We sell spraying kit to farm contractors and co-ops, and they keep asking for a crop-spraying drone that they can drive to small or wet fields where a tractor can't go. I want a folding multirotor that carries 16 litres (16 kg) of liquid, flies its own lines by satellite, keeps its height over the crop and sees obstacles ahead. We'd build 400 a year.

It travels in a small pickup, so folded it must fit a space 1,200 mm square and 700 mm high. Two people lift it, so no more than 24 kg with its battery and an empty tank. They take off from farm tracks, so opened out the blade tips must stay within a 2.6 m circle. One person should open it without tools in five minutes, and change the battery without tools too. Our customers already own the pack: 12 cells, 44.4 V, 22 Ah, 5 kg, in a hard case of 173 x 237 x 116 mm. On that I need 9 minutes in the air starting with a full tank, with a fifth of the charge kept, and a loaded hover at no more than 4.4 kW. For gusts and pull-ups I want twice the full weight in thrust.

It should put out at least 2 L/min over a swath of 3 m or more, through the standard spray tips and strainers that every dealer stocks (15 mm flange, 11/16-16 cap thread). No more than 0.2 L should stay in the tank at up to 10 degrees of tilt any way, because leftovers are a disposal problem. It lives in sun, dust, rain and pesticide, gets hosed down, and whatever hangs low will get knocked in the crop and must survive that.

# The design

**What the numbers ask for**

The budget is 15 kg empty, 5 kg of battery and 16 kg of liquid: 36 kg, or 353 N. The worst arm load is full thrust at its tip. The worst blade load is spin at top speed.

**Lift that still folds into a pickup**

1. *Six rotors, 762 mm propellers, 800 mm from the centre.* Neighbouring rotors are also 800 mm apart, so the tips clear by 38 mm, and the swept circle is 2 x (800 + 381) = 2,362 mm. Four rotors with the same disc area need 933 mm propellers, with motors at least 687 mm out. From the same hinge radius of 366 mm that leaves 321 mm of outer arm under a 436 mm blade. The folded blade would stick out 115 mm past the hinge, open to knocks. Filling the whole 2.6 m circle with six rotors gives 841 mm propellers, but from the same hinges they fold to about 1,186 mm, which leaves hardly any room in the pickup.

2. *Arms fold sideways, by 111 degrees, on vertical pins.* Each motor comes to rest just outside the next arm's hinge, where a clip holds its tube. Folding downward makes a smaller plan, but the motors would park about 37 mm off the ground, in mud and stubble. If the arms folded upward, thrust itself would try to fold them. On a vertical pin, thrust has no leverage to fold the arm. The price is an order of opening: every arm is swung out a little before any can open fully.

3. *A threaded sleeve on a cone locks the joint.* Full thrust bends it with 147 N x 0.434 m = 64 N m. With a cross pin, 0.1 mm of play over a 40 mm joint would let the motor rock about 1 mm. Here the two half-rounds form one 2-degree cone, and an M45x3 sleeve draws tight on it. It can run 7 mm past its seat, which takes up 0.5 mm of diameter in scatter and wear. An O-ring drags on it against shaking. The weakest section is the inner half's tongue near the pin: 64 N m on 2,075 mm³ gives 31 MPa. Moist PA6-GF30 breaks at about 110 MPa, but corners, heat and fatigue are still to be worked out.

4. *Arm tubes are carbon composite, 35 x 32 mm.* At the outer root bolt, without counting the saddle's help, 147 N x 0.662 m = 97 N m acts on about 1,070 mm³ beside the holes: 91 MPa. The holes' edges see more, so the tube's maker must show its strength as drilled. The body's halves stop 0.4 mm short of each other, so that their bolts clamp the tubes. A slit collet takes out the last play at the wall.

**Turning the propellers**

5. *Direct drive.* Hover takes 59 N a rotor, at 2,650 rpm and 2.1 N m, against a motor rating of 2.8 N m. Full thrust is 147 N at 4,200 rpm and 5.3 N m, against a peak of 5.5. At 100 rpm/V the motor gives 0.095 N m/A, so the peak takes 58 A from an 80 A controller. Two 6901 bearings carry the shaft. The bell is also the fan: it draws air up through the stator and throws it out at the rim.

6. *Folding blades on steel bushes.* A blade pulls about 3 kN at 4,600 rpm. A 10 mm stainless bush, held in both hub and hub plate, takes this in double shear. The screw only keeps it in.

**Sixteen litres that must not upset the trim**

7. *The tank hangs under the centre, between the legs.* Its load acts 15 mm ahead of the centre, which moves the full machine's balance by 16 x 15 / 36 = 7 mm. The floor falls 10 degrees toward a front outlet, because forward flight tilts the nose down. Only the filler and the outlet pierce the wall. All screws go into inserts in blind bosses.

8. *The battery lies on the tank, under the body.* On top of the body it would reach 660 mm and take the antenna's view of the sky. Here it is lifted over a 6 mm rear lip and slid out, with about 10 mm to spare above it. Two straps hold it.

9. *Four lances, at 400 and 800 mm on each side of the track.* Four 0.55 L/min tips give 2.2 L/min. From 1 m above the crop, 110-degree fans reach 1.6 + 2.9 = 4.5 m, before downwash. Each lance hangs from a silicone root, so that a knock bends it.

**Leads that cross a fold**

10. Each arm's loom is 10.2 mm thick and passes beside the tube bolt, through a gap of (32 - 5) / 2 = 13.5 mm. It goes round the fold pin into a slack wave in the outer tube, which takes up what opening pushes back. The branch hoses follow the arms in clips. There is no main fuse, since one would stop every rotor in flight. A short in an arm's loom could then start a fire, so each arm has its own 80 A fuse on the power board, which the 58 A peak loads to 73%. Whether it breaks all that the pack can push into a short has to be tested. When one blows, the machine must land on five rotors, which has to be tested. Pulling the battery plug is the hard stop, but it hangs inside the ring of rotors. The radio must disarm the motors first, and the plug waits until the blades stand still.

**Making it, at 400 a year**

- Body halves, hinges, sleeves, root caps, sockets, brackets, tees and blades: moulded PA6-GF30. With six or more of many of these in each drone, moulds are worth making. They ask for draft, even walls and rounded inside corners. Their threads and the sleeve's cone are machined, and the pin holes are drilled.
- Motor base and pod shell: die-cast A380, a metal housing that also cools the controller.
- Tank: rotationally moulded HDPE, 3 mm thick. Hole places stray with its shrinkage, so what bolts to it has oversize holes.
- Bells, shafts, hubs, bushes and necks: turned or milled, as their fits decide running and sealing.
- Legs and skids: sawn 20 x 1 mm 6061 tube. Battery plate and radar bracket: laser-cut and bent.
- Canopy: moulded ASA, for the sun. Antenna stand, camera bracket and plug holder: printed, one of each per drone.
- Bought: motor sets, controllers, carbon tubes, bearings, pump, meter, fittings, nozzles, radars and avionics.

**Putting it together**

1. Lay bushes, tubes and sealant in the body base; close the top and bolt through the tubes.
2. Fit root caps and inner hinges; fit the power board, legs and sockets.
3. Plumb the tank on the bench, slide it up between the legs, and fix it on its brackets. Add the skids.
4. Build motors and outer arms aside; pin them on and add the parking clips.
5. Fit lances, deck, avionics and canopy, then the battery and the propellers, and plug the battery in last. With the plug in any earlier, a motor could start under a hand. So the motors are first run without propellers, and the plug is out while these go on.

For service, six screws free the canopy, four free a pod shell, and a lance comes off with two.

**Check against the brief**

- 16 L: about 16.6 L to the filler's lip; to be tested with water.
- Folded size: met, within a 1,075 mm circle and 610 mm high, against 1,200 and 700.
- Opened size: met, 2,362 mm against 2,600.
- Mass: over the 20 kg budget. The pieces add up to an estimated 21.3 kg, still inside 24 kg, but hover thrust then rises from 59 to 61 N a rotor. The whole machine, with leads and branch hoses, has to be weighed.
- Opening in five minutes: to be tested. No tools are needed, but six sleeves at 13 turns make 78 turns.
- Battery change without tools: met, with two hook-and-loop straps and a plug pulled by hand.
- 9 minutes: 22 Ah x 0.8 / 99 A = 10.7 minutes at full weight; to be tested.
- 4.4 kW hover: the shafts take 3.5 kW at 36 kg, and about 3.7 kW at the estimated 37.3 kg. That leaves 0.7 kW for drive losses, pump and avionics; to be tested.
- Twice the weight: 6 x 147 = 882 N is 2.4 times the estimated 37.3 kg, but full thrust needs 46 V at the motors. Twice the weight needs about 3,830 rpm, so 38 V plus some 3 V of winding losses. The rail can sag to 40 V, so a low pack misses this. The motors need a winding with more rpm/V, its current worked out anew. To be tested on a low pack.
- 2 L/min: 2.2 by the tips' rating; the swath is to be tested in downwash.
- Standard tips and strainers: met, with 11/16-16 caps for 15 mm flanges.
- Leftover liquid: about 0.1 L estimated at 10 degrees, to be tested. At 15 degrees nose-up about 1.2 L stays behind.
- Satellite lines, height and obstacles: equipment fitted, to be tested. The compass sits near the front arms' leads, whose field there must be worked out at full current.
- Weather, chemicals and knocks: seals, drains and silicone roots are there; to be tested. The fold joint itself is unsealed, and lets spray through the outer tube to the phase plug, which the leads' slot under the stator also leaves open: the plug needs a seal. Pump, hoses and radars hang bare under the tank, and need a guard or proof that they bear a knock.
- Blades: sample roots, moist as in use, need a proof pull at twice their top-speed load. It comes close to what the nylon bears, so pulled blades are scrapped.

design.py (build123d, millimetres) builds the pieces and their assembly, and ends with product, the parts list, where each made piece names the folder of its shop programs. Its other words: bodies: what moves as one, the first standing still; joins: how the copies of a body hold; joints: a tree, each at 0 in the pose drawn; stops: copies that meet at the end of a range; cables: drawn only; order: each copy with the way it comes from, and how far; show: about six seconds of the product at work; carries: the load of its use; yearly: how many are made in a year; spec: the ratings, loads, sizes and flows of such a product; drives: what moves each axis; tools: tool points with their payload; balances: it walks, flies, swims or balances. Part 1 of 4:

FILE: design.py
"""Six-rotor crop sprayer with a 16 litre tank, standing folded. The nose points to -y; arm 1 lies along +x."""

import functools
import math

from build123d import *


# ---------------------------------------------------------------- axes
ARMS = range(6)
SPRAY_ARMS = (0, 3, 4, 5)  # the side and front arms
ARM_Z = 516  # the arms' axes above the floor
ROTOR_R = 800  # body centre to rotor, unfolded
HINGE_X = 366  # body centre to fold pin
PIN_Y = 22  # fold pin beside the tube's axis
FOLD = 111
REACH = ROTOR_R - HINGE_X
PROP_R = 381
PIVOT_R = 31  # rotor axis to blade pivot
HUB_TURN, BLADE_TOE = 92, 3  # the folded hub lies across the tube, and the blade tips close in
DRAFT, SHUT_OFF = 0.6, 4  # the second where a mould's halves shut on each other
END_SLOPE = math.tan(math.radians(3))  # end faces of round mouldings that are pulled sideways

# ---------------------------------------------------------------- arm tubes
TUBE_D, TUBE_WALL = 35, 1.5
TUBE_R = TUBE_D / 2
INNER_FROM, INNER_SEAT = 64, -16  # from the body centre; from the pin
OUTER_SEAT, OUTER_END = 72, -27  # from the pin; from the rotor
ROOT_BOLTS = (88, 138)
INNER_BOLT, OUTER_BOLT = -38, 135  # from the pin
LEAD_Y, LEAD_PAIR = 8.5, 2.35  # the supply pair, beside the bolts and above and below the axis
LOOM_D, TUBE_MOUTH = 10.2, 0.8  # the leads in their braid; the chamfer in each end of a tube
TUBE_PLUG, PLUG_HOLE, PLUG_SLIT = (TUBE_D - 1, 8), LOOM_D - 0.2, 1  # foam, in the inner tube's mouth
POD_PIP, PIP_D = -52, 4  # clocks the pod on its tube
HOSE_CLIPS_IN, HOSE_CLIPS_OUT = (268,), (222, 336)  # from the body centre; from the pin
HOSE_D, HOSE_DROP, HOSE_CLIP_W = 8, 26, 6
LEG_CLIP_ALONG, LEG_CLIP_LANES = 305, (29, 38)  # from the skid; behind the leg's axis

# ---------------------------------------------------------------- centre body and canopy
BODY_FLAT, BODY_FLAT_W = 165, 84  # the faces that the arms leave
BODY_NOTCH, BODY_NOSE = (136, 65), (22, 174)
TOP_H, BASE_H = 28, 40
BODY_WALL, BODY_WEB, RIB = 2.6, 2.2, 2
CORNER_R = 1  # inside, where the walls, ribs and bosses of a moulding meet
WELL = 52  # centre to the flats of the cable well
RAIL_Y, CROSS_RIBS, RING_RIBS = 24, (76, 104, 124), (76, 104, 124)
NECK_D, NECK_PITCH, NECK_WAIST = 42, 1.5, 39  # M42x1.5; the threaded sockets are separate bushes
NECK_FLANGE, NECK_THREAD, NECK_SLIT = (159.5, 162.4), (167, 176), 3
NECK_PLAY = 0.1  # round the bush's flange and waist, so that the halves clamp only the tube
COLLET, COLLET_R, COLLET_ANGLE = (178, 182.5), 20, 12  # the bush's nose, which the cap closes on the tube
DRAW_GAP = 0.2  # each half of a split clamp stops so far short of the tube's axis
BOLT_SEAT = 21.5
DUCT_W, NOSE_DUCT_H, TAIL_DUCT_H = 24, 15, 20  # cable ducts
WELL_BOSSES = [(sx * 56, sy * 32) for sx in (1, -1) for sy in (1, -1)]
CANOPY_SCREW_R = 154
CANOPY_HOLE, CANOPY_WELL = 4.2, 8  # each screw floats 0.5 with its washer, as the two mouldings shrink differently
SEAL_T, SEAL_GAP, SEAL_W, SEAL_INSET = 3, 2, 3, 0.3  # free and squeezed
RIM_WALL, LIP_INSET, LIP_T, LIP_H = 4.8, SEAL_INSET + SEAL_W + 0.1, 1.05, 4.5  # the top half's wall bears the whole seal, and a lip inside it locates seal and canopy
SEAM_AT, SEAM_W, SEAM_GROOVE = 68, 5, 0.8  # the band of sealant round well and ducts, and its groove round each tube
CANOPY_Z = ARM_Z + TOP_H + SEAL_GAP
CANOPY_WALL, CANOPY_SKIRT = 2.2, 2.8
# y, crown, half width and height of the top panel's edge, the same of the flank's foot, height of the wing
CANOPY_ROWS = [(-200, 6, 45, 5, 98, 4, 3), (-150, 24, 52, 19, 106, 13, 10), (-100, 44, 59, 36, 110, 19, 14), (-50, 58, 64, 49, 111, 24, 17), (0, 64, 66, 54, 110, 26, 18),
               (50, 60, 64, 50, 106, 25, 17), (100, 43, 58, 35, 102, 18, 13), (150, 20, 52, 16, 100, 12, 9), (200, 6, 45, 5, 98, 4, 3)]
CANOPY_BLENDS = [0.01, 0.35, 0.03, 0.25, 0.03, 0.03, 0.01]  # the share of each strip, from the crown outward, that is rounded into the next inside
CANOPY_PADS = [[(84, -2), (106, -22), (106, 36), (92, 39)], [(72, 12), (77, 12), (74, 80), (70, 80)]]  # on each flank a raised panel, and a rib above it
CANOPY_DIMPLE = [(96, 48), (102, 47), (101, 61), (95, 62)]  # behind the panel
ROOT_CAP_X, ROOT_CAP_L, ROOT_CAP_D, ROOT_CAP_THREAD, ROOT_CAP_LIP = BODY_FLAT + 1, 19, 50, 9, 17.5
ROOT_CAP_RELIEF = (NECK_D + 0.4, COLLET[0] - ROOT_CAP_X - ROOT_CAP_THREAD)  # diameter and width, between its thread and its cone

# ---------------------------------------------------------------- folding joint
HINGE_R, LOCK_D, LOCK_PITCH = 21, 45, 3  # M45x3
SOCKET_FROM, TONGUE_END, HINGE_END = -61, 62, 144
CONE_ANGLE, CONE_FROM, SLEEVE_BORE = 2, 22, LOCK_D + 0.2
TAKE_UP = 7  # the sleeve can run so far past its seat, for 0.5 of diameter: 0.2 of moulding scatter and 0.3 of creep and wear
CONE_R = SLEEVE_BORE / 2 + TAKE_UP * math.tan(math.radians(CONE_ANGLE))  # the shut halves make one cone, of this radius at the tongue's end
LOCK_RELIEF, RELIEF_D, RELIEF_CORNER, DRAG_CORD = (65, 70.5), 41.2, 1, 2.5  # the thread's relief, which also holds the drag ring
CONE_LANDS = [(26, 29), (34, 37), (56, TONGUE_END)]  # the outer half bears on these
KNUCKLE_R, LUG_Z, CHEEK_Z = 8, (4.2, 10), (10.2, 14.8)
PIN_D, PIN_L = 6, 30  # ISO 7379 shoulder screw
FLAT_Z, FLAT_L = 20.2, 13  # flats under the tube bolts
SLEEVE_PARKED, SLEEVE_LOCKED, SLEEVE_L, SLEEVE_D = 65, 26, 62, 57
SLEEVE_GRIP = LOCK_RELIEF[0] + DRAG_CORD + TAKE_UP - SLEEVE_LOCKED  # from its mouth to its thread
LOCK_THREAD = (LOCK_RELIEF[1], SLEEVE_PARKED + SLEEVE_L)  # the socket is plain beyond it, round the bolt
CLIP_FROM_ROTOR, CLIP_W, CLIP_WALL, CLIP_MOUTH = 120, 24, 1.6, 56
CLIP_HOLES, CLIP_SEAT, CLIP_TAB = (58, 69), 2.1, 3

# ---------------------------------------------------------------- motor pod; heights from the tube's axis
POD_R, POD_WALL, POD_GAP, POD_GATE = 44, 2.5, DRAW_GAP, 11
POD_TOP, POD_BOTTOM, POD_NECK = 19, -22, -66
POD_SCREWS = [(-57, 23.2), (-57, -23.2), (21, 28.6), (21, -28.6)]
POD_SCREW_SEAT, POD_TAP = -10, 11.5
LANCE_SCREWS, LANCE_SEAT, LANCE_TAP = [(0, 15), (0, -15)], -28, 6
POD_DRAINS, DRAIN_D = [(-8, 31), (-8, -31)], 3
STATOR_D, STATOR_H, STATOR_BORE, STATOR_Z = 83, 18, 30, 23.5
TOWER_TOP, STATOR_SEAT = STATOR_Z + STATOR_H, STATOR_BORE - 0.04
BEARING_BORE, BEARING_D, BEARING_W, BEARING_RING = 12, 24, 6, 15.8  # 6901
BEARING_Z, SPACER_L = 20, 6
SPACER, SHAFT_SPACER = (BEARING_D - 0.1, 21, SPACER_L), (BEARING_RING - 0.3, BEARING_BORE + 0.1, SPACER_L)
UPPER_BEARING_Z = BEARING_Z + BEARING_W + SPACER_L
CIRCLIP_Z = UPPER_BEARING_Z + BEARING_W
GROOVE_D, GROOVE_W = 25.2, 1.3  # DIN 472, 24 mm
WINDING_Z = STATOR_Z - 2.5
WINDING_GAP = 1.5  # between the winding and the flat on the tube clamp's crest
PHASE_D, PHASE_PITCH, PHASE_R, PHASE_Z = 3.5, 4, 18, 10.4  # the phase leads lie side by side on the controller, round the shaft's end
PHASE_EXIT, PHASE_MOUTH = -24, -4  # y of their slot in the motor base, and of the controller's socket
PHASE_PLUG, PHASE_NOSE, PHASE_GRIP = (19, 12, 8), (16, 7, 5.4), 0.05
BELL_D, RING_BORE, RING_Z = 90, 87.4, (22, 46)
BELL_TOP, BELL_UNDER, BELL_BOSS_R = 53, 46, 9
SKIRT_Z, SKIRT_R, SKIRT_PRESS = 42, 41, 0.05  # the unbroken register that is pressed into the magnet ring, with retaining compound
FAN_WAYS, FAN_W, FAN_POCKET, FAN_ROOF = 12, 12.7, (31, 35.5), 51  # pockets under the bell's lid draw air up through the stator
FAN_SLOT_H, FAN_SLOT_D, FAN_SLOT_AT = 4, 20, 48  # and slots in the rim, above the register, throw it out
PILOT_D, PILOT_H, SHAFT_TAP = 16, 3, 12
HUB_SCREWS = [(sx * 11, sy * 11) for sx in (1, -1) for sy in (1, -1)]  # M3 on a 31 mm circle
HUB_W, HUB_END_R, HUB_T, HUB_BLOCK = 32, 13, 5.5, 29
HUB_PLATE_T, HUB_WINDOW, HUB_CHANNEL = 3.04, 12, 13
PLATE_EYES, PLATE_EYE_D = [(19, 0), (-19, 0)], 7
BLADE_ROOT_R, BLADE_ROOT_T, BLADE_PITCH, BLADE_CAMBER = 16, 12, 280, 0.045
BUSH_D, WASHER_T, SPRING_GAP = 10, 0.5, 0.9  # a disc spring presses each blade with 190 N, for 0.6 N m of friction
EYE_D, ROOT_GROOVE = 14, (10.5, 13, 3.5)  # the bronze eye in the blade's root; radii and depth of the groove that cores out each face
HUB_GAP = BLADE_ROOT_T + 2 * WASHER_T + SPRING_GAP
BUSH_HEAD, BUSH_SEAT, BUSH_TAP = (13, 1), (13.5, 1.1), 11  # the head and its counterbore under the hub
BLADE_SEAT = BELL_TOP + HUB_T
# distance from the pivot, chord, thickness, sweep of the chord's middle toward the trailing edge, share of the full pitch angle
BLADE_ROWS = [(8, 27, 4.8, 0, 0), (20, 30, 5.8, 0.5, 0.06), (35, 44, 5.8, 4.5, 0.34), (55, 59, 5.5, 9, 0.72), (80, 64, 5.2, 11, 1), (120, 62, 4.8, 11, 1), (180, 53, 4.1, 9.5, 1), (250, 42, 3.3, 7.5, 1),
              (320, 30, 2.4, 5.5, 1), (350, 22, 1.8, 5, 1)]
BLADE_EDGE = 0.8
ESC_BOX = (-20, 31, 22, 6)  # x from and to, half width, top

# ---------------------------------------------------------------- landing gear
LEG_D, LEG_WALL, LEG_LEAN, LEG_Y = 20, 1, 20, 67
SKID_X, SKID_Z, SKID_L = 274, 18, 604
CORNERS = [(1, -1), (1, 1), (-1, 1), (-1, -1)]
BODY_UNDER = ARM_Z - BASE_H
LEG_TOP_X = SKID_X - (BODY_UNDER - SKID_Z) * math.tan(math.radians(LEG_LEAN))
LEG_SPAN = (BODY_UNDER - SKID_Z) / math.cos(math.radians(LEG_LEAN))  # skid axis to body, along the leg
LEG_FROM, LEG_TO = 11, LEG_SPAN - 8
LEG_SCREWS = [(sx * 11, sy * 18) for sx in (1, -1) for sy in (1, -1)]
SOCKET_R, SOCKET_L, SOCKET_FLANGE, SOCKET_BOLT = 13.5, 46, 4, 32
TEE_L, TEE_H, TEE_PIP, TEE_SCREWS, TEE_SEAT = 50, 50, 34, [(17, 17), (-17, 17)], 5
SKID_HOLES = (SKID_L / 2 - LEG_Y, SKID_L / 2 + LEG_Y)
FOAM_D, FOAM_BORE, FOAM_FROM, FOAM_TO, SKID_CAP_L = 36, LEG_D - 1, 96, 294, 18

# ---------------------------------------------------------------- tank
TANK_WALL, TANK_CORNER, TANK_TOP = 3, 10, 334
FLOOR_AT, FLOOR_FALL = (0, 20, 168), 10  # the floor falls toward the outlet
TANK_NOSE, TANK_TAIL, TANK_SIDE = -250, 208, 169
TANK_CHEEK, TANK_HIP = (72, TANK_NOSE), (TANK_SIDE, 118)
# facets: bearing and rise of the outward normal, and a point on the facet; each has its mirror image
TANK_FACETS = [(-90, 0, (0, TANK_NOSE, 0)), (-38, 0, (*TANK_CHEEK, 0)), (0, 0, (TANK_SIDE, 0, 0)), (45, 0, (*TANK_HIP, 0)), (90, 0, (0, TANK_TAIL, 0)),
               (-90, 58, (0, TANK_NOSE, 286)), (-38, 42, (*TANK_CHEEK, 278)), (0, 33, (TANK_SIDE, 0, 260)), (45, 38, (*TANK_HIP, 264)), (90, 38, (0, TANK_TAIL, 276)),
               (-90, -50, (0, TANK_NOSE, 228)), (-38, -50, (*TANK_CHEEK, 198)), (0, -50, (TANK_SIDE, 0, 192)), (45, -50, (*TANK_HIP, 204)), (90, -52, (0, TANK_TAIL, 224)),
               (0, 90, (0, 0, TANK_TOP)), (90, FLOOR_FALL - 90, FLOOR_AT)]
FILLER_AT, FILLER_TILT = (0, -215, 302), 38  # the tank holds 16.6 L up to the filler's lip
FILLER_BOSS_D, FILLER_BOSS_H = 122, 24
FILLER_D, FILLER_H, FILLER_PITCH, FILLER_MOUTH, FILLER_HOLE, FILLER_NOSE = 104, 26, 4, 86, 92, 10  # the necks are welded in
CAP_WING = 66
CAP_D, CAP_H, CAP_WALL, CAP_DISH, CAP_THREAD, GASKET_T, GASKET_GAP = 116, 28, 3, 2, 19, 3, 2
VENT_D = 4  # the relief valve's seat in the cap
GASKET = (FILLER_D - FILLER_PITCH + 1, FILLER_MOUTH - 2)  # tight in the cap, so that it stays there
OUTLET_Y, OUTLET_D, OUTLET_H, OUTLET_PITCH, OUTLET_MOUTH, OUTLET_HOLE, OUTLET_SCREEN = -140, 40, 18, 3, 21, 25, 30
BASKET_SEAT, BASKET_RIM, BASKET_DEPTH = (88, 3), 2, 70  # the filler basket hangs on a ledge in the neck
LEDGE_Z, LEDGE_X, LEDGE_W, TANK_SCREW_X = 246, 138, 44, 152  # pockets that rest on the brackets
NUT_FLANGE, INSERT_NOSE, TANK_M4, TANK_M6 = 2, 3, (7, 10), (10, 13)  # flange, end radius, and diameter and depth of the inserts in their blind bosses
PLATE_HOLE, BRACKET_HOLE, PUMP_HOLE, RADAR_HOLE, FOOT_HOLE = 7.5, 10, 5.5, 5.2, 5  # oversize, as the inserts' places stray by 1 % with the tank's shrinkage
PLATE_WASHER, TANK_WASHER = (12, 4.3, 1.6), (17, 6.4, 3)  # DIN 7349, thick enough to bridge those holes
BRACKET_Z, BRACKET_L, BRACKET_T = 252, 38, 4.4
BRACKET_ALONG = (BRACKET_Z - SKID_Z) / math.cos(math.radians(LEG_LEAN))
UNDER_TANK = -NUT_FLANGE  # from the floor's skin; places under the tank are measured along the floor
PLUMBING_Z = UNDER_TANK - 32  # of the pump and its hoses
PUMP_AT, PUMP_SCREWS = (0, 60), [(sx * 38, y) for sx in (1, -1) for y in (22, 62)]
METER_AT, METER_SCREWS = (78, -22), [(23, 0), (-23, 0)]
MANIFOLD_AT, MANIFOLD_SCREWS = (-78, -52), [(21, 0), (-21, 0)]
TERRAIN_AT, TERRAIN_SCREWS, TERRAIN_PAD = (0, 10, 160), [(33, 0), (-33, 0)], (90, 60)  # on a level step in the floor
OBSTACLE_AT, OBSTACLE_SCREWS = (-62, -92), [(14, 0), (-14, 0)]
UNDER_SCREWS = [(x + u, y + v) for (x, y), screws in ((PUMP_AT, PUMP_SCREWS), (METER_AT, METER_SCREWS), (MANIFOLD_AT, MANIFOLD_SCREWS), (OBSTACLE_AT, OBSTACLE_SCREWS)) for u, v in screws]
FOOT_T = 3  # of what is screwed under the tank

# ---------------------------------------------------------------- battery, boards and avionics
BATTERY = (173, 237, 116)
TRIM_L, TRIM_H, TRIM_WALL = 180, 5, 1  # rubber edging on both stops
BAY_PLAY = 6  # the pack is sold to 2 either way; lifted over the rear lip, it has 10 to spare under the body's screws
PLATE, PLATE_T, PLATE_CORNER = (208, BATTERY[1] + 2 * TRIM_WALL + BAY_PLAY), 1.9, 3  # its length lies between the stops
PLATE_SCREWS = [(sx * 96, sy * 80) for sx in (1, -1) for sy in (1, -1)]
PLATE_STOPS = {-1: 24, 1: 6}  # heights of the front stop, and of the rear lip that the pack is lifted over
PLATE_Z = TANK_TOP + NUT_FLANGE
STRAP_Y, STRAP_W, STRAP_T = 38, 25, 1.5
PAD, PAD_CORNER, PAD_X = (14, 220, 2), 4, 78.5  # rubber strips under the battery
BOARD_R, BOARD_T, BOARD_Z = 49, 3, BODY_UNDER + 7
BOARD_SCREWS = [(sx * 37, sy * 21) for sx in (1, -1) for sy in (1, -1)]
XT60_R, XT60_PITCH, XT60_H, XT60_HOLE = 29, 7.2, 22, 4.5
ARM_FUSE, ARM_FUSE_R = (11, 11, 5), 40.5  # one outside each motor plug, under its leads
XT30_AT, XT30_PITCH, XT30_H, XT30_HOLE = [(0, -39), (0, 39)], 5, 16, 2.7  # power module, pump
MAIN_PADS, TERMINAL, TERMINAL_HOLE = [(11, -8), (-11, -8)], (16, 16, 9), 1.5  # minus and plus: so their field at the compass opposes the arms'
TERMINAL_FREE = 1.5  # the plus plane on the board's top stays so far from the minus terminal's body
TERMINAL_PINS = [(2.54 * (i - 2.5), 2.54 * (j - 2.5)) for i in range(6) for j in range(6)]
LUG_T, LUG_BEND, LUG_L, LUG_TOE = 1.6, 8, 16, 9  # ring lugs, bent up by 45 degrees and turned toward the duct
COVER_T, COVER_DRAINS = 2.4, [(0, 52), (0, -52)]
MAIN_D, PUMP_LEAD_D, THIN_D = 8.5, 4, 2
DUCT_LOW, DUCT_MID, DUCT_HIGH, NOSE_HIGH = -4.5, 2.5, 7, 4  # where the leads lie in the ducts
MAIN_LANE, SENSOR_LANES, LAMP_LANE, CAMERA_LANES = 6.4, (-8, -5, -2, 1, 4), 7, (1.5, -1.5)
DECK, DECK_T, DECK_CORNER, DECK_GROMMETS, GROMMET_HOLE = (128, 176), 2, 14, [(38, 0), (-38, 0)], 20
DECK_TOP = CANOPY_Z + DECK_T
CONTROLLER, MODULE = (46, 70, 17), (44, 28, 13)
POWER_MODULE_AT, RECEIVER_AT, CAN_HUB_AT, ANTENNA_AT = (36, 64), (-36, 64), (-36, -64), (0, -88)
ANTENNA_D, ANTENNA_H, STAND_H, STAND_SCREWS = 44, 13, 20, [(0, -66), (0, -80)]  # the compass stands high in the nose, between two arms
CAMERA_AT, CAMERA, CAMERA_SCREWS, NOSE_BOSSES = (0, -196, 521), (96, 30, 28), [(20, 0), (-20, 0)], [(28, -150), (-28, -150)]
PRINT_T = 4
HOLDER_ALONG, HOLDER_REACH, SOCKET_BODY, PLUG_NOSE = 400, 25, (34, 17, 34), (30, 13, 16)

# ---------------------------------------------------------------- spray lance; heights from the tube's axis
LANCE_D, LANCE_WALL, LANCE_Z = 14, 1.5, (-214, -98)
NOZZLE_D, NOZZLE_PITCH = 17.46, 1.588  # 11/16-16 UN, whose core of 15.7 passes the flanges
TIP_FLANGE, STRAINER_FLANGE, STRAINER = (15, 3), 1.5, (10, 21)  # of standard spray tips and their strainers
LANCE_PITCH, LANCE_THREAD, LANCE_CHAMFER = 1, 12, 0.7  # M14x1 at both ends
ROOT_FLANGE, ROOT_END, INLET_Z, NOZZLE_CAP_Z = 5, -70, -88, -248
TIP_Z = NOZZLE_CAP_Z - 10
NOZZLE_END = TIP_Z + STRAINER_FLANGE
STEM_D, STEM_FLATS, STEM_L, LIMITER_D = 10, 8, 12, 4.5  # the inlet's barbed stem; the limiters round the screws


# ================================================================ features
ALONG_X = Plane((0, 0, 0), (0, 1, 0), (1, 0, 0))  # local x is y, local y is z
ALONG_Y = Plane((0, 0, 0), (0, 0, 1), (0, 1, 0))  # local x is z, local y is x
CUT, KEEP = Mode.SUBTRACT, Mode.INTERSECT
ON_FLOOR = (Align.CENTER, Align.CENTER, Align.MIN)
HANGING = (Align.CENTER, Align.CENTER, Align.MAX)
FLIP = Rot(180, 0, 0)


def tan(degrees):
    return math.tan(math.radians(degrees))


def polar(r, degrees):
    return r * math.cos(math.radians(degrees)), r * math.sin(math.radians(degrees))


def turned(point, degrees):
    c, s = polar(1, degrees)
    return point[0] * c - point[1] * s, point[0] * s + point[1] * c


def box_outline(x0, x1, y0, y1):
    return [(x0, y0), (x1, y0), (x1, y1), (x0, y1)]


def inset(outline, by):
    """The outline with every side moved inward."""
    sense = math.copysign(1, sum(a[0] * b[1] - a[1] * b[0] for a, b in zip(outline, outline[1:] + outline[:1])))
    moved = []
    for a, b, c in zip(outline[-1:] + outline[:-1], outline, outline[1:] + outline[:1]):
        n, m = ((sense * (p[1] - q[1]) / math.dist(p, q), sense * (q[0] - p[0]) / math.dist(p, q)) for p, q in ((a, b), (b, c)))
        k = by / (1 + n[0] * m[0] + n[1] * m[1])
        moved.append((b[0] + k * (n[0] + m[0]), b[1] + k * (n[1] + m[1])))
    return moved


def prism(outline, z0, z1, draft=0.0, plane=Plane.XY):
    """The outline extruded from z0 to z1; with draft it narrows toward z1."""
    low = [plane.from_local_coords((*p, z0)) for p in outline]
    high = [plane.from_local_coords((*p, z1)) for p in inset(outline, abs(z1 - z0) * tan(draft))]
    sides = [[a, b, d, c] for a, b, c, d in zip(low, low[1:] + low[:1], high, high[1:] + high[:1])]
    return Solid(Shell([Face(Wire.make_polygon(corners)) for corners in (low, high, *sides)]))


def both_ways(outline, half, plane=Plane.XY, draft=DRAFT):
    """Extruded to both sides of a parting plane, with draft."""
    return [prism(outline, 0, side * half, draft, plane) for side in (1, -1)]


def revolved(profile, plane=Plane.XY, arc=360):
    """(radius, height) points revolved about the plane's normal."""
    half = Face(Wire.make_polygon([plane.from_local_coords((r, 0, z)) for r, z in profile]))
    return Solid.revolve(half, arc, Axis(plane.origin, plane.z_dir))


def post(at, d, z0, z1, draft=0.0, plane=Plane.XY):
    """A round boss or hole, d across at z0; with draft it narrows toward z1."""
    return revolved([(0, z0), (d / 2, z0), (d / 2 - abs(z1 - z0) * tan(draft), z1), (0, z1)], Plane(plane.from_local_coords((*at, 0)), plane.x_dir, plane.z_dir))


def tapped(at, d, pitch, z0, depth):
    """A blind tapped hole that runs from z0 by depth, drilled 2.5 pitches further."""
    way, core = math.copysign(1, depth), (d - pitch) / 2
    floor = z0 + depth + way * 2.5 * pitch
    return Pos(*at) * revolved([(0, z0), (d / 2, z0), (d / 2, z0 + depth), (core, z0 + depth), (core, floor), (0, floor + way * core * tan(31))])


def strip(a, b, width, beyond=0):
    """A bar from a to b, and so many half widths beyond each."""
    n = [(q - p) * width / 2 / math.dist(a, b) for p, q in zip(a, b)]
    a, b = [p - beyond * m for p, m in zip(a, n)], [q + beyond * m for q, m in zip(b, n)]
    return [(a[0] + n[1], a[1] - n[0]), (b[0] + n[1], b[1] - n[0]), (b[0] - n[1], b[1] + n[0]), (a[0] - n[1], a[1] + n[0])]


def hexagon(flats, at=(0, 0), turn=30):
    return [(at[0] + x, at[1] + y) for x, y in (polar(flats / math.sqrt(3), turn + 60 * k) for k in range(6))]


def flutes(count, inner, outer, width, z0, z1, draft=1.0):
    """Grip ribs round a cap."""
    return [prism(strip(polar(inner, 360 * k / count), polar(outer, 360 * k / count), width), z0, z1, draft) for k in range(count)]


# ================================================================ centre body
def body_outline():
    half = BODY_FLAT_W / 2
    quarter = [(BODY_FLAT, half), BODY_NOTCH, turned((BODY_FLAT, -half), 60), turned((BODY_FLAT, half), 60), BODY_NOSE]
    back = quarter + [(-x, y) for x, y in quarter[::-1]]
    return back + [(-x, -y) for x, y in back]


def mirrored(segments):
    return [[(sx * x, sy * y) for x, y in segment] for segment in segments for sx in (1, -1) for sy in (1, -1)]


def ring_rib(x, turn):
    """From an arm's rail to the middle of the sector, and on to the next arm's rail."""
    middle = turned((x, x * tan(30)), turn)
    return [(turned((x, RAIL_Y), turn), middle), (middle, turned((x, -RAIL_Y), turn + 60))]


def seam_groove():
    return revolved([(TUBE_R - 1, SEAM_AT), (TUBE_R, SEAM_AT), (TUBE_R + SEAM_GROOVE, SEAM_AT + SEAM_GROOVE), (TUBE_R + SEAM_GROOVE, SEAM_AT + SEAM_W - SEAM_GROOVE), (TUBE_R, SEAM_AT + SEAM_W), (TUBE_R - 1, SEAM_AT + SEAM_W)], ALONG_X)


def root_bolts():
    return [polar(x, 60 * k) for k in ARMS for x in ROOT_BOLTS]


def ducts(wall=0):
    section = lambda w, h: [(0, -w / 2), (h, -w / 2 + 1), (h, w / 2 - 1), (0, w / 2)]
    return [prism(section(DUCT_W + 2 * wall, h / 2 + wall), 0, way * (BODY_FLAT + 20), plane=ALONG_Y) for h, way in ((NOSE_DUCT_H, -1), (TAIL_DUCT_H, 1))]


def body_pockets(height, outer_wall, sector_ribs, bosses):
    """The pockets between the ribs, drawn smaller by the corner radius and offset by it, which rounds every corner. bosses: place, diameter and foot"""
    r, top = CORNER_R, height + LIP_H + 2
    arm_ribs = [((WELL + 1, y), (BODY_FLAT, y)) for y in (RAIL_Y, 0, -RAIL_Y)] + [((x, -RAIL_Y), (x, RAIL_Y)) for x in CROSS_RIBS]
    ribs = [[turned(p, 60 * k) for p in rib] for k in ARMS for rib in arm_ribs] + mirrored(sector_ribs)
    ribs += [rib for turn in (60, 240) for x in RING_RIBS for rib in ring_rib(x, turn)]
    shank, flare, shoulder = TUBE_R + BODY_WALL + r, NECK_D / 2 + NECK_PLAY + BODY_WEB + r, NECK_FLANGE[0] - 2 - r
    saddle = revolved([(0, WELL + 1), (shank, WELL + 1), (shank, shoulder - 6), (flare, shoulder), (flare, BODY_FLAT - 1), (0, BODY_FLAT - 1)], ALONG_X.rotated((90, 0, 0)))
    with BuildPart() as pockets:
        add(prism(inset(body_outline(), outer_wall + r), DRAW_GAP + BODY_WEB + r, top, -DRAFT))
        add([prism(hexagon(2 * (WELL + BODY_WALL + 0.4 + r)), 0, top + 1, DRAFT), *ducts(BODY_WEB + r), *(Rot(0, 0, 60 * k) * saddle for k in ARMS)], mode=CUT)
        add([post(at, d + 2 * r, foot, top + 1, 1) for at, d, foot in bosses + [(at, 13, 10) for at in root_bolts()]], mode=CUT)
        add([prism(strip(a, b, RIB + 2 * r, 0.5), 0, top + 1, DRAFT) for a, b in ribs], mode=CUT)
    central = lambda pocket: abs(pocket.center().X) < RIB
    right_of_arm = lambda pocket: math.degrees(math.atan2(pocket.center().Y, pocket.center().X)) % 60 > 30  # the others are their mirror images
    rounded = [pocket.offset_3d(None, r, kind=Kind.ARC) for pocket in pockets.solids() if central(pocket) or right_of_arm(pocket)]
    return rounded + [pocket.mirror(Plane.YZ) for pocket in rounded if not central(pocket)]


def body_half(height):
    """A half of the body on its parting face, with six tube saddles, two ducts and the well, before its pockets are cut."""
    back, front, groove, waist = NECK_FLANGE[0], NECK_FLANGE[1] + NECK_PLAY, NECK_D / 2 + NECK_PLAY, NECK_WAIST / 2 + NECK_PLAY
    bore = revolved([(0, WELL - 5), (TUBE_R - 2, WELL - 5), (TUBE_R - 2, INNER_FROM - 2.5), (TUBE_R, INNER_FROM - 0.5),
                     (TUBE_R, back - 0.3), (groove, back - 0.05), (groove, front), (waist, front + 0.1), (waist, BODY_FLAT + 1), (0, BODY_FLAT + 1)], ALONG_X)
    with BuildPart() as well:
        add(prism(hexagon(2 * WELL), 0, height + 2, -DRAFT))
        fillet(well.edges().filter_by_position(Axis.Z, 1, height), CORNER_R)
    with BuildPart() as ways:
        add(ducts())
        fillet(ways.edges().filter_by(Axis.Y).filter_by_position(Axis.Z, 1, height), CORNER_R)
    with BuildPart() as half:
        add(prism(body_outline(), 0, height, DRAFT))
        with PolarLocations(0, len(ARMS)):
            add(bore.fuse(seam_groove()), mode=CUT)
        add([well.part, ways.part], mode=CUT)
        add([post(at, 4.5, 0, height) for at in root_bolts()], mode=CUT)
        split(bisect_by=Plane.XY.offset(DRAW_GAP))  # the bolts draw the saddles on the tubes
    return half.part


def cored(at, d, depth):
    """A tall boss is hollowed from the parting face."""
    return post(at, d, 0, depth, 1)


def make_body_top():
    top = TOP_H + SEAL_GAP
    canopy_bosses = [polar(CANOPY_SCREW_R, 60 * k) for k in ARMS]
    side_ribs = [rib for x in RING_RIBS for rib in ring_rib(x, 0)] + [(polar(WELL + 10, 30), polar(152, 30))]
    with BuildPart() as lip:
        add(prism(inset(body_outline(), LIP_INSET), TOP_H, TOP_H + LIP_H, DRAFT))
        add(prism(inset(body_outline(), LIP_INSET + LIP_T), TOP_H, TOP_H + LIP_H, -DRAFT), mode=CUT)
    with BuildPart() as part:
        add(body_half(TOP_H))
        add([lip.part, *(post(at, 8.2, TOP_H, top, 1) for at in WELL_BOSSES + canopy_bosses)])
        add([post(at, 8, BOLT_SEAT, TOP_H, -1) for at in root_bolts()], mode=CUT)
        add([post(at, 4, top - 7.5, top) for at in WELL_BOSSES + canopy_bosses] + [cored(at, 5, top - 10) for at in WELL_BOSSES], mode=CUT)  # M3 inserts
        add(body_pockets(TOP_H, RIM_WALL, side_ribs, [(at, 9.5, 0) for at in WELL_BOSSES] + [(at, 9, 15) for at in canopy_bosses]), mode=CUT)
    return part.part


def leg_bosses():
    return [(sx * (LEG_TOP_X + u), sy * LEG_Y + v) for sx, sy in CORNERS for u, v in LEG_SCREWS]


def make_body_base():
    """Lies upside down in the product."""
    b, a, d, c = [(LEG_TOP_X + u, LEG_Y + v) for u, v in LEG_SCREWS]
    corner = (RING_RIBS[0], RING_RIBS[0] * tan(30))
    side_ribs = [*ring_rib(RING_RIBS[0], 0), (WELL_BOSSES[0], corner), (corner, c), (a, b), (c, d), (a, c), (b, d), (a, (a[0], RAIL_Y)), (c, (c[0], RAIL_Y)), (b, (BODY_NOTCH[0], b[1] + 5)),
                 (d, turned((turned(d, -60)[0], -RAIL_Y), 60)), ((0, -NOSE_BOSSES[0][1]), (NOSE_BOSSES[0][0], -NOSE_BOSSES[0][1])), ((NOSE_BOSSES[0][0], -NOSE_BOSSES[0][1]), turned((144, RAIL_Y), 60))]
    tapped = WELL_BOSSES + NOSE_BOSSES
    with BuildPart() as part:
        add(body_half(BASE_H))
        with PolarLocations(0, len(ARMS)):  # keys in the root bushes' slits
            add(prism(box_outline(NECK_FLANGE[0] - 1, BODY_FLAT - 0.6, -NECK_SLIT / 2 + 0.3, NECK_SLIT / 2 - 0.3), NECK_D / 2 + 1, TUBE_R + 0.6, 2))
        add([prism(hexagon(7.1, polar(x, 60 * k), 60 * k + 30), BOLT_SEAT, BASE_H, -DRAFT) for k in ARMS for x in ROOT_BOLTS], mode=CUT)  # nut traps
        add([post(at, 5, BASE_H - 10, BASE_H) for at in leg_bosses()] + [cored(at, 6.4, BASE_H - 12.5) for at in leg_bosses()], mode=CUT)  # M4 inserts
        add([post(at, 2.4, BASE_H - 11.5, BASE_H) for at in tapped] + [cored(at, 4.8, BASE_H - 14) for at in tapped], mode=CUT)
        add(body_pockets(BASE_H, BODY_WALL, side_ribs, [(at, 11, 0) for at in leg_bosses()] + [(at, 9, 0) for at in tapped]), mode=CUT)
    return part.part


def blended(edges, shares):
    """A closed chain of edges with a blend at every corner, which takes that share off each end of each edge."""
    short = [edge.trim(share, 1 - share) for edge, share in zip(edges, shares)]
    return [link for edge, this, following in zip(edges, short, short[1:] + short[:1]) for link in (this, Edge.make_bezier(this @ 1, edge @ 1, following @ 0))]


def canopy_roof(drop, blend=False):
    """All that lies under the canopy's crowned panel, flanks and wings, lowered by drop."""
    sections = []
    for y, crown, x_top, z_top, x_foot, z_foot, z_wing in CANOPY_ROWS:
        edge = x_top - 0.6 * max(drop, 0)
        side = [(edge, z_top - drop), (edge + 3, z_top - (z_top - z_foot) / 6 - drop), (x_foot, z_foot - drop), (x_foot + 7, z_wing - drop), (BODY_FLAT + 10, z_wing * 0.55 - drop), (BODY_FLAT + 10, -20)]
        points = [(x, y, z) for x, z in side] + [(-x, y, z) for x, z in side[::-1]]
        edges = [Edge.make_three_point_arc(points[-1], (0, y, crown - drop), points[0]), *(Edge.make_line(p, q) for p, q in zip(points, points[1:]))]
        sections.append(Wire(blended(edges, CANOPY_BLENDS + CANOPY_BLENDS[-2:0:-1]) if blend else edges))
    return Solid.make_loft(sections)


def on_flanks(outline, by):
    return [inset([(side * x, y) for x, y in outline], by) for side in (1, -1)]


def canopy_pads(wall):
    with BuildPart() as pads:
        add([prism(outline, 0, 70, 1) for pad in CANOPY_PADS for outline in on_flanks(pad, wall - 2)])
        add(canopy_roof(wall * 1.15 - 2.5), mode=KEEP)
    return pads.part


def canopy_dimples(wall):
    with BuildPart() as dimples:
        add([prism(outline, 15, 60, -2) for outline in on_flanks(CANOPY_DIMPLE, -wall)])
        add(canopy_roof(wall * 1.15 + 2.5), mode=CUT)
    return dimples.part


def canopy_room(wells):
    """The room under the canopy, rounded where skirt, wells and pads meet the roof"""
    above_rim = lambda edge: min((edge @ 0).Z, (edge @ 1).Z) > 1
    upright = lambda face: abs(face.normal_at().Z) < 0.1
    with BuildPart() as pads:
        add(canopy_pads(CANOPY_WALL))
        fillet(pads.edges().filter_by(lambda edge: (edge @ 0.5).Z > 1), CORNER_R)
    with BuildPart() as room:
        add(prism(inset(body_outline(), CANOPY_SKIRT), 0, 80, 2.5))
        fillet(room.edges().filter_by_position(Axis.Z, 1, 79), 2 * CORNER_R)
        add(canopy_roof(CANOPY_WALL * 1.15, blend=True), mode=KEEP)
        fillet(room.faces().filter_by(upright).edges().filter_by(above_rim), CORNER_R)
        add([post(at, 11, 0, 30, -2) for at in wells], mode=CUT)
        fillet(room.edges(Select.LAST).filter_by(above_rim).filter_by(lambda edge: any(math.dist(at, tuple(edge @ 0.5)[:2]) < 7 for at in wells)), 0.8 * CORNER_R)
        add(pads.part)
        add(canopy_dimples(CANOPY_WALL), mode=CUT)
    return room.part


def make_canopy():
    wells = [polar(CANOPY_SCREW_R, 60 * k) for k in ARMS]
    with BuildPart() as part:
        add(prism(body_outline(), 0, 80, 2.5))
        add(canopy_roof(0), mode=KEEP)
        add(canopy_pads(0))
        add(canopy_dimples(0), mode=CUT)
        add([post(at, CANOPY_WELL, 2, 30, -2) for at in wells] + [post(at, CANOPY_HOLE, 0, 2) for at in wells], mode=CUT)  # screw wells
        add(canopy_room(wells), mode=CUT)
    return part.part


def seal_outlines():
    return [inset(body_outline(), SEAL_INSET + by) for by in (0, SEAL_W)]


def make_canopy_seal():
    outside, inside = seal_outlines()
    with BuildPart() as part:
        with BuildSketch():
            Polygon(*outside, align=None)
            Polygon(*inside, align=None, mode=CUT)
        extrude(amount=SEAL_T)
    return part.part


def make_seam_sealant():
    """One side's band between the body's halves: from the nose grommet along the duct, round three tubes, and on to the tail grommet."""
    def edge(by):
        x, flats = DUCT_W / 2 + 0.8 + by, SEAM_AT + by
        rear = [(x, BODY_NOSE[1] - 0.5), (x, (flats - x / 2) / math.sin(math.radians(60))), (flats, flats * tan(30))]
        return rear + [(u, -v) for u, v in rear[::-1]]

    with BuildPart() as part:
        add(prism(edge(0) + edge(SEAM_W)[::-1], -DRAW_GAP, DRAW_GAP))
        add([Rot(0, 0, turn) * seam_groove() for turn in (-60, 0, 60)])
        add([Rot(0, 0, turn) * post((0, 0), TUBE_D, WELL, BODY_FLAT, plane=ALONG_X) for turn in (-60, 0, 60)], mode=CUT)
    return part.part


def collet_r(x):
    return COLLET_R - (x - COLLET[0]) * tan(COLLET_ANGLE)


def root_bush_profile():
    """(radius, distance from the body's centre) round the outside, from the nose."""
    (back, front), (start, end), r = NECK_FLANGE, NECK_THREAD, NECK_D / 2
    return [*((collet_r(x), x) for x in COLLET[::-1]), (COLLET_R, end), (r, end - 1), (r, start), (NECK_WAIST / 2, start), (NECK_WAIST / 2, front), (r, front), (r, back)]


def bush(profile, bore):
    with BuildPart() as part:
        with BuildSketch(Plane.XZ):
            Polygon((bore / 2, profile[0][1]), *profile, (bore / 2, profile[-1][1]), align=None)
        revolve(axis=Axis.Z)
    return part.part


def make_root_bush():
    """A slit collet. Its flange lies behind the body's wall, and its slit on the body's key."""
    with BuildPart() as part:
        add(bush(root_bush_profile(), TUBE_D))
        add(prism(box_outline(0, NECK_D, -NECK_SLIT / 2, NECK_SLIT / 2), NECK_FLANGE[0], COLLET[1]), mode=CUT)
    return part.part


def core_bore(d, pitch, depth):
    """A moulded bore, (radius, height) from its floor to its chamfered mouth, that a thread is then cut in."""
    core = (d - pitch) / 2
    return [(core, depth), (core + depth * tan(DRAFT), 0.6 * pitch), (d / 2 + 0.1, 0)]


def root_cap_moulding():
    """Its cone meets the collet while its face is still 1 off the body."""
    cone = COLLET[0] - ROOT_CAP_X
    with BuildPart() as part:
        with BuildSketch(Plane.XZ):
            Polygon((24, 0), (23.7, ROOT_CAP_L - 4), (21.5, ROOT_CAP_L), (TUBE_R + 0.3, ROOT_CAP_L), (TUBE_R + 0.2, ROOT_CAP_LIP), (collet_r(ROOT_CAP_X + ROOT_CAP_LIP), ROOT_CAP_LIP), (COLLET_R, cone),
                    *core_bore(NECK_D, NECK_PITCH, cone), align=None)
        revolve(axis=Axis.Z)
        add(flutes(30, 23, ROOT_CAP_D / 2, 2.4, 0, ROOT_CAP_L - 4.5))
    return part.part


def make_root_cap():
    """The bush's thread ends 2 short of the relief's floor, so that the cap can draw the collet 0.4 smaller."""
    with BuildPart() as part:
        add(root_cap_moulding())
        Cylinder(NECK_D / 2, ROOT_CAP_THREAD, align=ON_FLOOR, mode=CUT)  # M42x1.5
        with Locations((0, 0, ROOT_CAP_THREAD)):
            Cylinder(ROOT_CAP_RELIEF[0] / 2, ROOT_CAP_RELIEF[1], align=ON_FLOOR, mode=CUT)
    return part.part


# ================================================================ folding joint; x along the tube from the pin's station
def next_arm(point):
    """A point of a folded outer arm, as the next arm's hinge sees it."""
    x, y = turned((point[0], point[1] - PIN_Y), FOLD)
    x, y = turned((x + HINGE_X, y + PIN_Y), -60)
    return x - HINGE_X, y


def clip_point(back):
    return next_arm((REACH - CLIP_FROM_ROTOR, back))


def knuckle(foot, z_faces, side, y_from):
    """An eye round the pin on the outline foot. It thins toward +y, for draft."""
    slope = tan(DRAFT)
    wedge = [(side * (z + way * (PIN_Y - y) * slope), y) for z, way, y in ((z_faces[0], -1, y_from), (z_faces[1], 1, y_from), (z_faces[1], 1, 31), (z_faces[0], -1, 31))]
    with BuildPart() as eye:
        with BuildSketch(Plane.XY.offset(-20)):
            Polygon(*foot, align=None)
            with Locations((0, PIN_Y)):
                Circle(KNUCKLE_R)
        extrude(amount=40)
        add(prism([(y, z) for z, y in wedge], -40, 40, plane=ALONG_X), mode=KEEP)
    return eye.part


def on_knuckle(degrees):
    x, y = polar(KNUCKLE_R, degrees)
    return x, y + PIN_Y


def cone_r(x):
    """Where the lock sleeve seats."""
    return CONE_R + (TONGUE_END - x) * tan(CONE_ANGLE)


def tube_seat(floor, mouth):
    """The bonded seat of a tube: a bond line of 0.1 at its floor, and a lead-in at its mouth."""
    way, wide = math.copysign(1, mouth - floor), TUBE_R + 0.1 + abs(mouth - floor) * tan(DRAFT)
    return [(TUBE_R + 0.1, floor), (wide, mouth - way * 0.5), (wide + 0.5, mouth), (wide + 0.6, mouth + way * 3), (0, mouth + way * 3)]


def bolt_flats(x):
    return [half for side in (1, -1) for half in both_ways(box_outline(side * FLAT_Z, side * 30, x - FLAT_L / 2, x + FLAT_L / 2), 10, ALONG_Y, -DRAFT)]


def inner_hinge_core():
    return revolved([(0, -KNUCKLE_R - 1), (17, -KNUCKLE_R - 1), (17.1, INNER_SEAT), *tube_seat(INNER_SEAT, SOCKET_FROM)], ALONG_X)

def inner_hinge_moulding():
    tip, face = TONGUE_END - CONE_R * END_SLOPE, -KNUCKLE_R - 1
    pockets = [(-12, 14, 17), (15.6, 29, 18.5), (30.6, 44, 19), (45.6, TONGUE_END - 2.5, 18.5)]  # from, to, radius
    under = Plane((0, 0, 0), (0, 0, 1), (1, 0, 0))
    (x0, y0), (x1, y1) = clip_point(CLIP_HOLES[1]), clip_point(CLIP_HOLES[0])
    with BuildPart() as cheeks:
        add([knuckle([(-30, -16), (KNUCKLE_R + 0.5, -16), on_knuckle(0), on_knuckle(118), (-30, 13.5)], CHEEK_Z, side, -16) for side in (1, -1)])
        add([post((0, 0), 2 * HINGE_R - 3, -40, 20, plane=ALONG_X).fuse(prism(box_outline(-40, 20, 0, 40), -18, 18))], mode=KEEP)
    with BuildPart() as shelf:
        add(prism([(x0 - 17, -18), (x0 - 9, y0 - 2), (x1 - 3, y1 - 7), (x1 + 6, y1 - 6), (x1 + 11, -18)], -3, 3))
        add(prism([(-18, -CLIP_SEAT - 0.15), (-18, CLIP_SEAT + 0.15), (-50, CLIP_SEAT - 0.17), (-50, -CLIP_SEAT + 0.17)], -40, 40, plane=ALONG_X), mode=KEEP)
    with BuildPart() as hollows:
        with BuildSketch() as section:
            for a, b, r in pockets:
                Polygon((a, 0), (b, 0), (b - r * END_SLOPE, r), (a + r * END_SLOPE, r), align=None)
            fillet(section.vertices().filter_by(lambda corner: corner.Y > 0), CORNER_R)
        revolve(axis=Axis.X)
    with BuildPart() as part:
        add(revolved([(0, -11), (HINGE_R, -11), (HINGE_R, CONE_FROM - 10), (cone_r(CONE_FROM), CONE_FROM - 3), (cone_r(CONE_FROM), CONE_FROM), (cone_r(tip - 1), tip - 1), (CONE_R - 1, tip), (0, TONGUE_END)], under, 180))  # the half-round tongue
        add(shelf.part)
        add(hollows.part, mode=CUT)
        add(revolved([(0, SOCKET_FROM), (HINGE_R - 0.8, SOCKET_FROM), (HINGE_R, SOCKET_FROM + 2), (HINGE_R, face - 0.4), (17, face), (0, face)], ALONG_X))
        add(cheeks.part)
        add([inner_hinge_core(), *bolt_flats(INNER_BOLT)], mode=CUT)
        add([prism(box_outline(side * 13.5, side * 30, -9, 6), -10.3, -30, -2, ALONG_Y) for side in (1, -1)], mode=CUT)  # cores the cheeks' roots
    return part.part


def make_inner_hinge():
    with BuildPart() as part:
        add(inner_hinge_moulding())
        add([post((0, PIN_Y), PIN_D, -20, 20), post((INNER_BOLT, 0), 5.2, -25, 25), *(post(clip_point(back), 3.4, -5, 5) for back in CLIP_HOLES)], mode=CUT)
    return part.part


def outer_hinge_core():
    """The tube's seat, and the half-round way for the leads."""
    with BuildPart() as way:
        add(revolved([(0, KNUCKLE_R + 0.5), (16.7, KNUCKLE_R + 0.5), (17.4, OUTER_SEAT - 6), (0, OUTER_SEAT - 6)], ALONG_X))
        add(prism([(-10, 4), (OUTER_SEAT, 3.15), (OUTER_SEAT, 30), (-10, 30)], -30, 30), mode=KEEP)
    with BuildPart() as core:
        add(revolved([(0, OUTER_SEAT - 6), (17.4, OUTER_SEAT - 6), (17.45, OUTER_SEAT), *tube_seat(OUTER_SEAT, HINGE_END)], ALONG_X))
        add(way.part)
    return core.part


def outer_hinge_face():
    """The end face beside the eyes, as (x, y): it leans away from the eyes' underside."""
    under = PIN_Y - KNUCKLE_R
    return [(KNUCKLE_R + 1.2 + under * tan(SHUT_OFF), 0), (KNUCKLE_R + 1.2, under), (KNUCKLE_R + 1.5, under + 15)]


def outer_hinge_moulding():
    under, r, plain, step = PIN_Y - KNUCKLE_R, LOCK_D / 2, (LOCK_D - LOCK_PITCH) / 2 - 0.2, TONGUE_END + 0.3
    lands = [point for a, b in CONE_LANDS for point in ((HINGE_R, a - 1.2), (cone_r(a), a), (cone_r(b), b), (HINGE_R, b + 1.2))][:-1]
    with BuildPart() as part:
        add(revolved([(0, KNUCKLE_R), (HINGE_R, KNUCKLE_R), *lands, (r, TONGUE_END + 1), (r, TONGUE_END + 3), (0, TONGUE_END + 3)], ALONG_X))
        add(prism([*outer_hinge_face(), (TONGUE_END + 5, 30), (TONGUE_END + 5, 0)], -30, 30), mode=KEEP)  # the half-round that faces the tongue
        add(revolved([(0, step), (r, step + r * END_SLOPE), (r, LOCK_THREAD[1]), (plain, LOCK_THREAD[1] + 2), (plain, HINGE_END - 2), (plain - 0.8, HINGE_END), (0, HINGE_END)], ALONG_X))
        add([knuckle([(-KNUCKLE_R - 0.1, under), (26, under), (26, 17.5), on_knuckle(65), on_knuckle(180)], LUG_Z, side, under) for side in (1, -1)])
        add([outer_hinge_core(), *bolt_flats(OUTER_BOLT)], mode=CUT)
        with BuildSketch(Plane.XZ):  # lattice in the flat
            with Locations((36, 0)):
                with GridLocations(7, 8, 7, 4):
                    Rectangle(5.4, 6.4)
        extrude(amount=-1.2, mode=CUT)
    return part.part


def make_outer_hinge():
    with BuildPart() as part:
        add(outer_hinge_moulding())
        with BuildSketch(Plane.XY):
            with Locations((LOCK_RELIEF[0], RELIEF_D / 2)):
                RectangleRounded(LOCK_RELIEF[1] - LOCK_RELIEF[0], 6, RELIEF_CORNER, align=(Align.MIN, Align.MIN))
        revolve(axis=Axis.X, mode=CUT)
        add([post((0, PIN_Y), PIN_D + 0.03, -20, 20), post((OUTER_BOLT, 0), 5.2, -25, 25)], mode=CUT)
    return part.part


def lock_sleeve_moulding():
    """With stock in the bore."""
    core, r = (LOCK_D - LOCK_PITCH) / 2, SLEEVE_D / 2
    with BuildPart() as part:
        with BuildSketch(Plane.XZ):
            Polygon((cone_r(SLEEVE_LOCKED) - 0.3, 0), (r - 0.6, 0), (r - 1.6, SLEEVE_GRIP), (r - 2.4, SLEEVE_L), (core - 0.4, SLEEVE_L), (core - 0.2, SLEEVE_GRIP + 0.3), (SLEEVE_BORE / 2 - 0.4, SLEEVE_GRIP - 1), align=None)
        revolve(axis=Axis.Z)
        add(flutes(20, r - 2.8, r + 0.3, 3.6, 0, SLEEVE_GRIP - 2))
    return part.part


def sleeve_bore():
    """(radius, height) from the mouth to the thread."""
    return [(cone_r(SLEEVE_LOCKED) + 0.5, 0), (cone_r(SLEEVE_LOCKED + 0.5), 0.5), (SLEEVE_BORE / 2, TONGUE_END + TAKE_UP - SLEEVE_LOCKED), (SLEEVE_BORE / 2, SLEEVE_GRIP)]


def make_lock_sleeve():
    """Its thread draws the conical bore tight on both halves, so that it bears the bending without play."""
    with BuildPart() as part:
        add(lock_sleeve_moulding())
        add(revolved([(0, 0), *sleeve_bore(), (LOCK_D / 2, SLEEVE_GRIP), (LOCK_D / 2, SLEEVE_L), (0, SLEEVE_L)]), mode=CUT)  # M45x3
    return part.part


def make_drag_ring():
    """O-ring 41 x 2.5. The locked sleeve squeezes it by 12 to 20 %, so that shaking cannot turn the sleeve back."""
    with BuildPart() as part:
        Torus((RELIEF_D - 0.2 + DRAG_CORD) / 2, DRAG_CORD / 2)
    return part.part


def make_tube_plug():
    """Keeps spray out of the body. It goes round the loom by its slit, which shuts as it is pushed into the tube."""
    with BuildPart() as part:
        with BuildSketch():
            Circle(TUBE_PLUG[0] / 2)
            with Locations((LEAD_Y, 0)):
                Circle(PLUG_HOLE / 2, mode=CUT)
                Rectangle(TUBE_R, PLUG_SLIT, align=(Align.MIN, Align.CENTER), mode=CUT)
        extrude(amount=TUBE_PLUG[1])
    return part.part


def parking_clip_moulding():
    """x points out of the jaws and y up; z runs along the parked tube."""
    half, lean, r = CLIP_W / 2, CLIP_W / 2 * tan(DRAFT), TUBE_R + CLIP_WALL
    knee = (-CLIP_HOLES[0] + 9, CLIP_SEAT + CLIP_TAB / 2)
    lips = [strip(polar(r - 0.6, side * (CLIP_MOUTH + 1.5)), polar(r + 5, side * (CLIP_MOUTH - 4)), CLIP_WALL) for side in (1, -1)]
    struts = [strip(knee, polar(r - 0.7, 180 + side * 40), CLIP_WALL) for side in (1, -1)]
    with BuildPart() as part:
        add(revolved([(TUBE_R + lean, -half), (r - lean, -half), (r, 0), (r - lean, half), (TUBE_R + lean, half), (TUBE_R, 0)]))
        add([prism([(0, 0), polar(60, -CLIP_MOUTH), polar(60, CLIP_MOUTH)], 0, side * CLIP_W, -DRAFT) for side in (1, -1)], mode=CUT)
        for outline in (*lips, *struts):
            add(both_ways(outline, half))
        add(both_ways(box_outline(-CLIP_HOLES[1] - 5, knee[0] + 4, CLIP_SEAT, CLIP_SEAT + CLIP_TAB), half - 3))
    return part.part


def make_parking_clip():
    with BuildPart() as part:
        add(parking_clip_moulding())
        add([post((0, -back), 3.4, 0, 8, plane=ALONG_Y) for back in CLIP_HOLES], mode=CUT)
    return part.part


def make_hose_clip():
    half, lean = HOSE_CLIP_W / 2, 0.05
    ring = lambda r, t: [(r + lean, -half), (r + t - lean, -half), (r + t, 0), (r + t - lean, half), (r + lean, half), (r, 0)]
    with BuildPart() as part:
        add([revolved(ring(TUBE_R - 0.5, 1.8)), Pos(0, -HOSE_DROP) * revolved(ring(HOSE_D / 2 + 0.3, 1.6))])
        add(both_ways(box_outline(-1.5, 1.5, -HOSE_DROP + HOSE_D / 2 + 1, -TUBE_R - 0.6), half))
    return part.part


def make_leg_clip():
    """Stretched on a leg; its eye takes two hoses or the loom"""
    half, (near, far), eye = HOSE_CLIP_W / 2, LEG_CLIP_LANES, HOSE_D + 0.6
    with BuildPart() as part:
        with BuildSketch():
            Circle(LEG_D / 2 + 2)
            with Locations((0, -near / 2)):
                Rectangle(4, near)
            with Locations((0, -(near + far) / 2)):
                SlotCenterToCenter(far - near, eye + 3.6, rotation=90)
                SlotCenterToCenter(far - near, eye, rotation=90, mode=CUT)
            Circle(LEG_D / 2 - 0.5, mode=CUT)
        extrude(amount=half, both=True)
    return part.part


# ================================================================ motor pod; origin where the rotor's axis meets the tube's
def pod_cup(height, far_boss, tie):
    """Half a pod, open at z = 0, with half the tube's clamp."""
    r = POD_R - height * tan(2)
    inner = POD_R - POD_WALL
    with BuildPart() as room:
        add(revolved([(0, 0), (inner, 0), (inner - (height - 6) * tan(2.5), height - 6), (inner - 4, height - 3), (0, height - 3)]))
        add([prism(box_outline(OUTER_END - 4.5, OUTER_END - 2, -POD_R, POD_R), 0, height, -2.5)] + [prism(box_outline(-POD_R, OUTER_END - 3, side * 21.5, side * POD_R), 0, height, -2.5) for side in (1, -1)], mode=CUT)
        add([post(at, far_boss, 0, height, -2.5) for at in POD_SCREWS[2:]] + [prism(strip(at, (at[0] * 1.3, at[1] * 1.3), tie), 0, height, -2.5) for at in POD_SCREWS[2:]], mode=CUT)
    with BuildPart() as cup:
        add(revolved([(0, 0), (POD_R, 0), (r + 0.15, height - 4), (r - 3.5, height), (0, height)]))
        add(revolved([(0, POD_NECK), (HINGE_R - 1, POD_NECK + 1), (HINGE_R - 0.2, POD_NECK + 2), (HINGE_R - 0.2, -POD_R + 9), (0, -POD_R + 11)], ALONG_X, 180))
        add([post(at, 9, 0, -POD_SCREW_SEAT, 2) for at in POD_SCREWS[:2]] + [prism(strip(*POD_SCREWS[:2], 7), 0, -POD_SCREW_SEAT, 2)])
        add(prism(box_outline(POD_R - 2, POD_R + 0.05, -POD_GATE / 2, POD_GATE / 2), 0, 2.4, 2))  # the land where the gate is trimmed
        add(room.part, mode=CUT)
        add(revolved([(0, POD_NECK - 1), (TUBE_R, POD_NECK - 1), (TUBE_R, OUTER_END + 0.5), (0, OUTER_END + 6)], ALONG_X), mode=CUT)
        split(bisect_by=Plane.XY.offset(POD_GAP))
    return cup.part


def motor_base_casting():
    """With stock round the tower and in its bore."""
    flat = WINDING_Z - WINDING_GAP
    with BuildPart() as part:
        add(pod_cup(POD_TOP, 8, 5))
        add(revolved([(0, flat), (STATOR_D / 2 - 2, flat), (STATOR_D / 2 + 0.5, HINGE_R), (0, HINGE_R)]), mode=CUT)
        add([revolved([(0, POD_TOP - 1), (18, POD_TOP - 1), (17.5, STATOR_Z + 0.5), (STATOR_BORE / 2 + 0.9, STATOR_Z + 0.5), (STATOR_BORE / 2 + 0.4, TOWER_TOP), (0, TOWER_TOP)]), post((POD_PIP, 0), PIP_D, TUBE_R + 1, TUBE_R - 1.3, 5)])
        add([revolved([(0, POD_TOP - 4), (10.3, POD_TOP - 4), (10, BEARING_Z + 0.5), (BEARING_D / 2 - 1.1, BEARING_Z + 0.5), (BEARING_D / 2 - 0.4, TOWER_TOP + 1), (0, TOWER_TOP + 1)]),
             prism(box_outline(-PHASE_R - 6.5, -PHASE_R + 6.5, PHASE_EXIT - 2.5, PHASE_EXIT + 4), POD_TOP + 1, POD_TOP - 4, -3)], mode=CUT)
    return part.part


def make_motor_base():
    r, seat = BEARING_D / 2, STATOR_SEAT / 2
    with BuildPart() as part:
        add(motor_base_casting())
        add(revolved([(0, BEARING_Z), (r, BEARING_Z), (r, CIRCLIP_Z), (GROOVE_D / 2, CIRCLIP_Z), (GROOVE_D / 2, CIRCLIP_Z + GROOVE_W), (r, CIRCLIP_Z + GROOVE_W), (r, TOWER_TOP - 0.3), (r + 0.3, TOWER_TOP),
                      (seat - 0.3, TOWER_TOP), (seat, TOWER_TOP - 0.3), (seat, STATOR_Z), (20, STATOR_Z), (20, TOWER_TOP + 2), (0, TOWER_TOP + 2)]), mode=CUT)
        add([post(at, 4, 0, -POD_SCREW_SEAT + 1) for at in POD_SCREWS[:2]] + [tapped(at, 4, 0.7, POD_GAP, POD_TAP) for at in POD_SCREWS[2:]], mode=CUT)  # M4
    return part.part
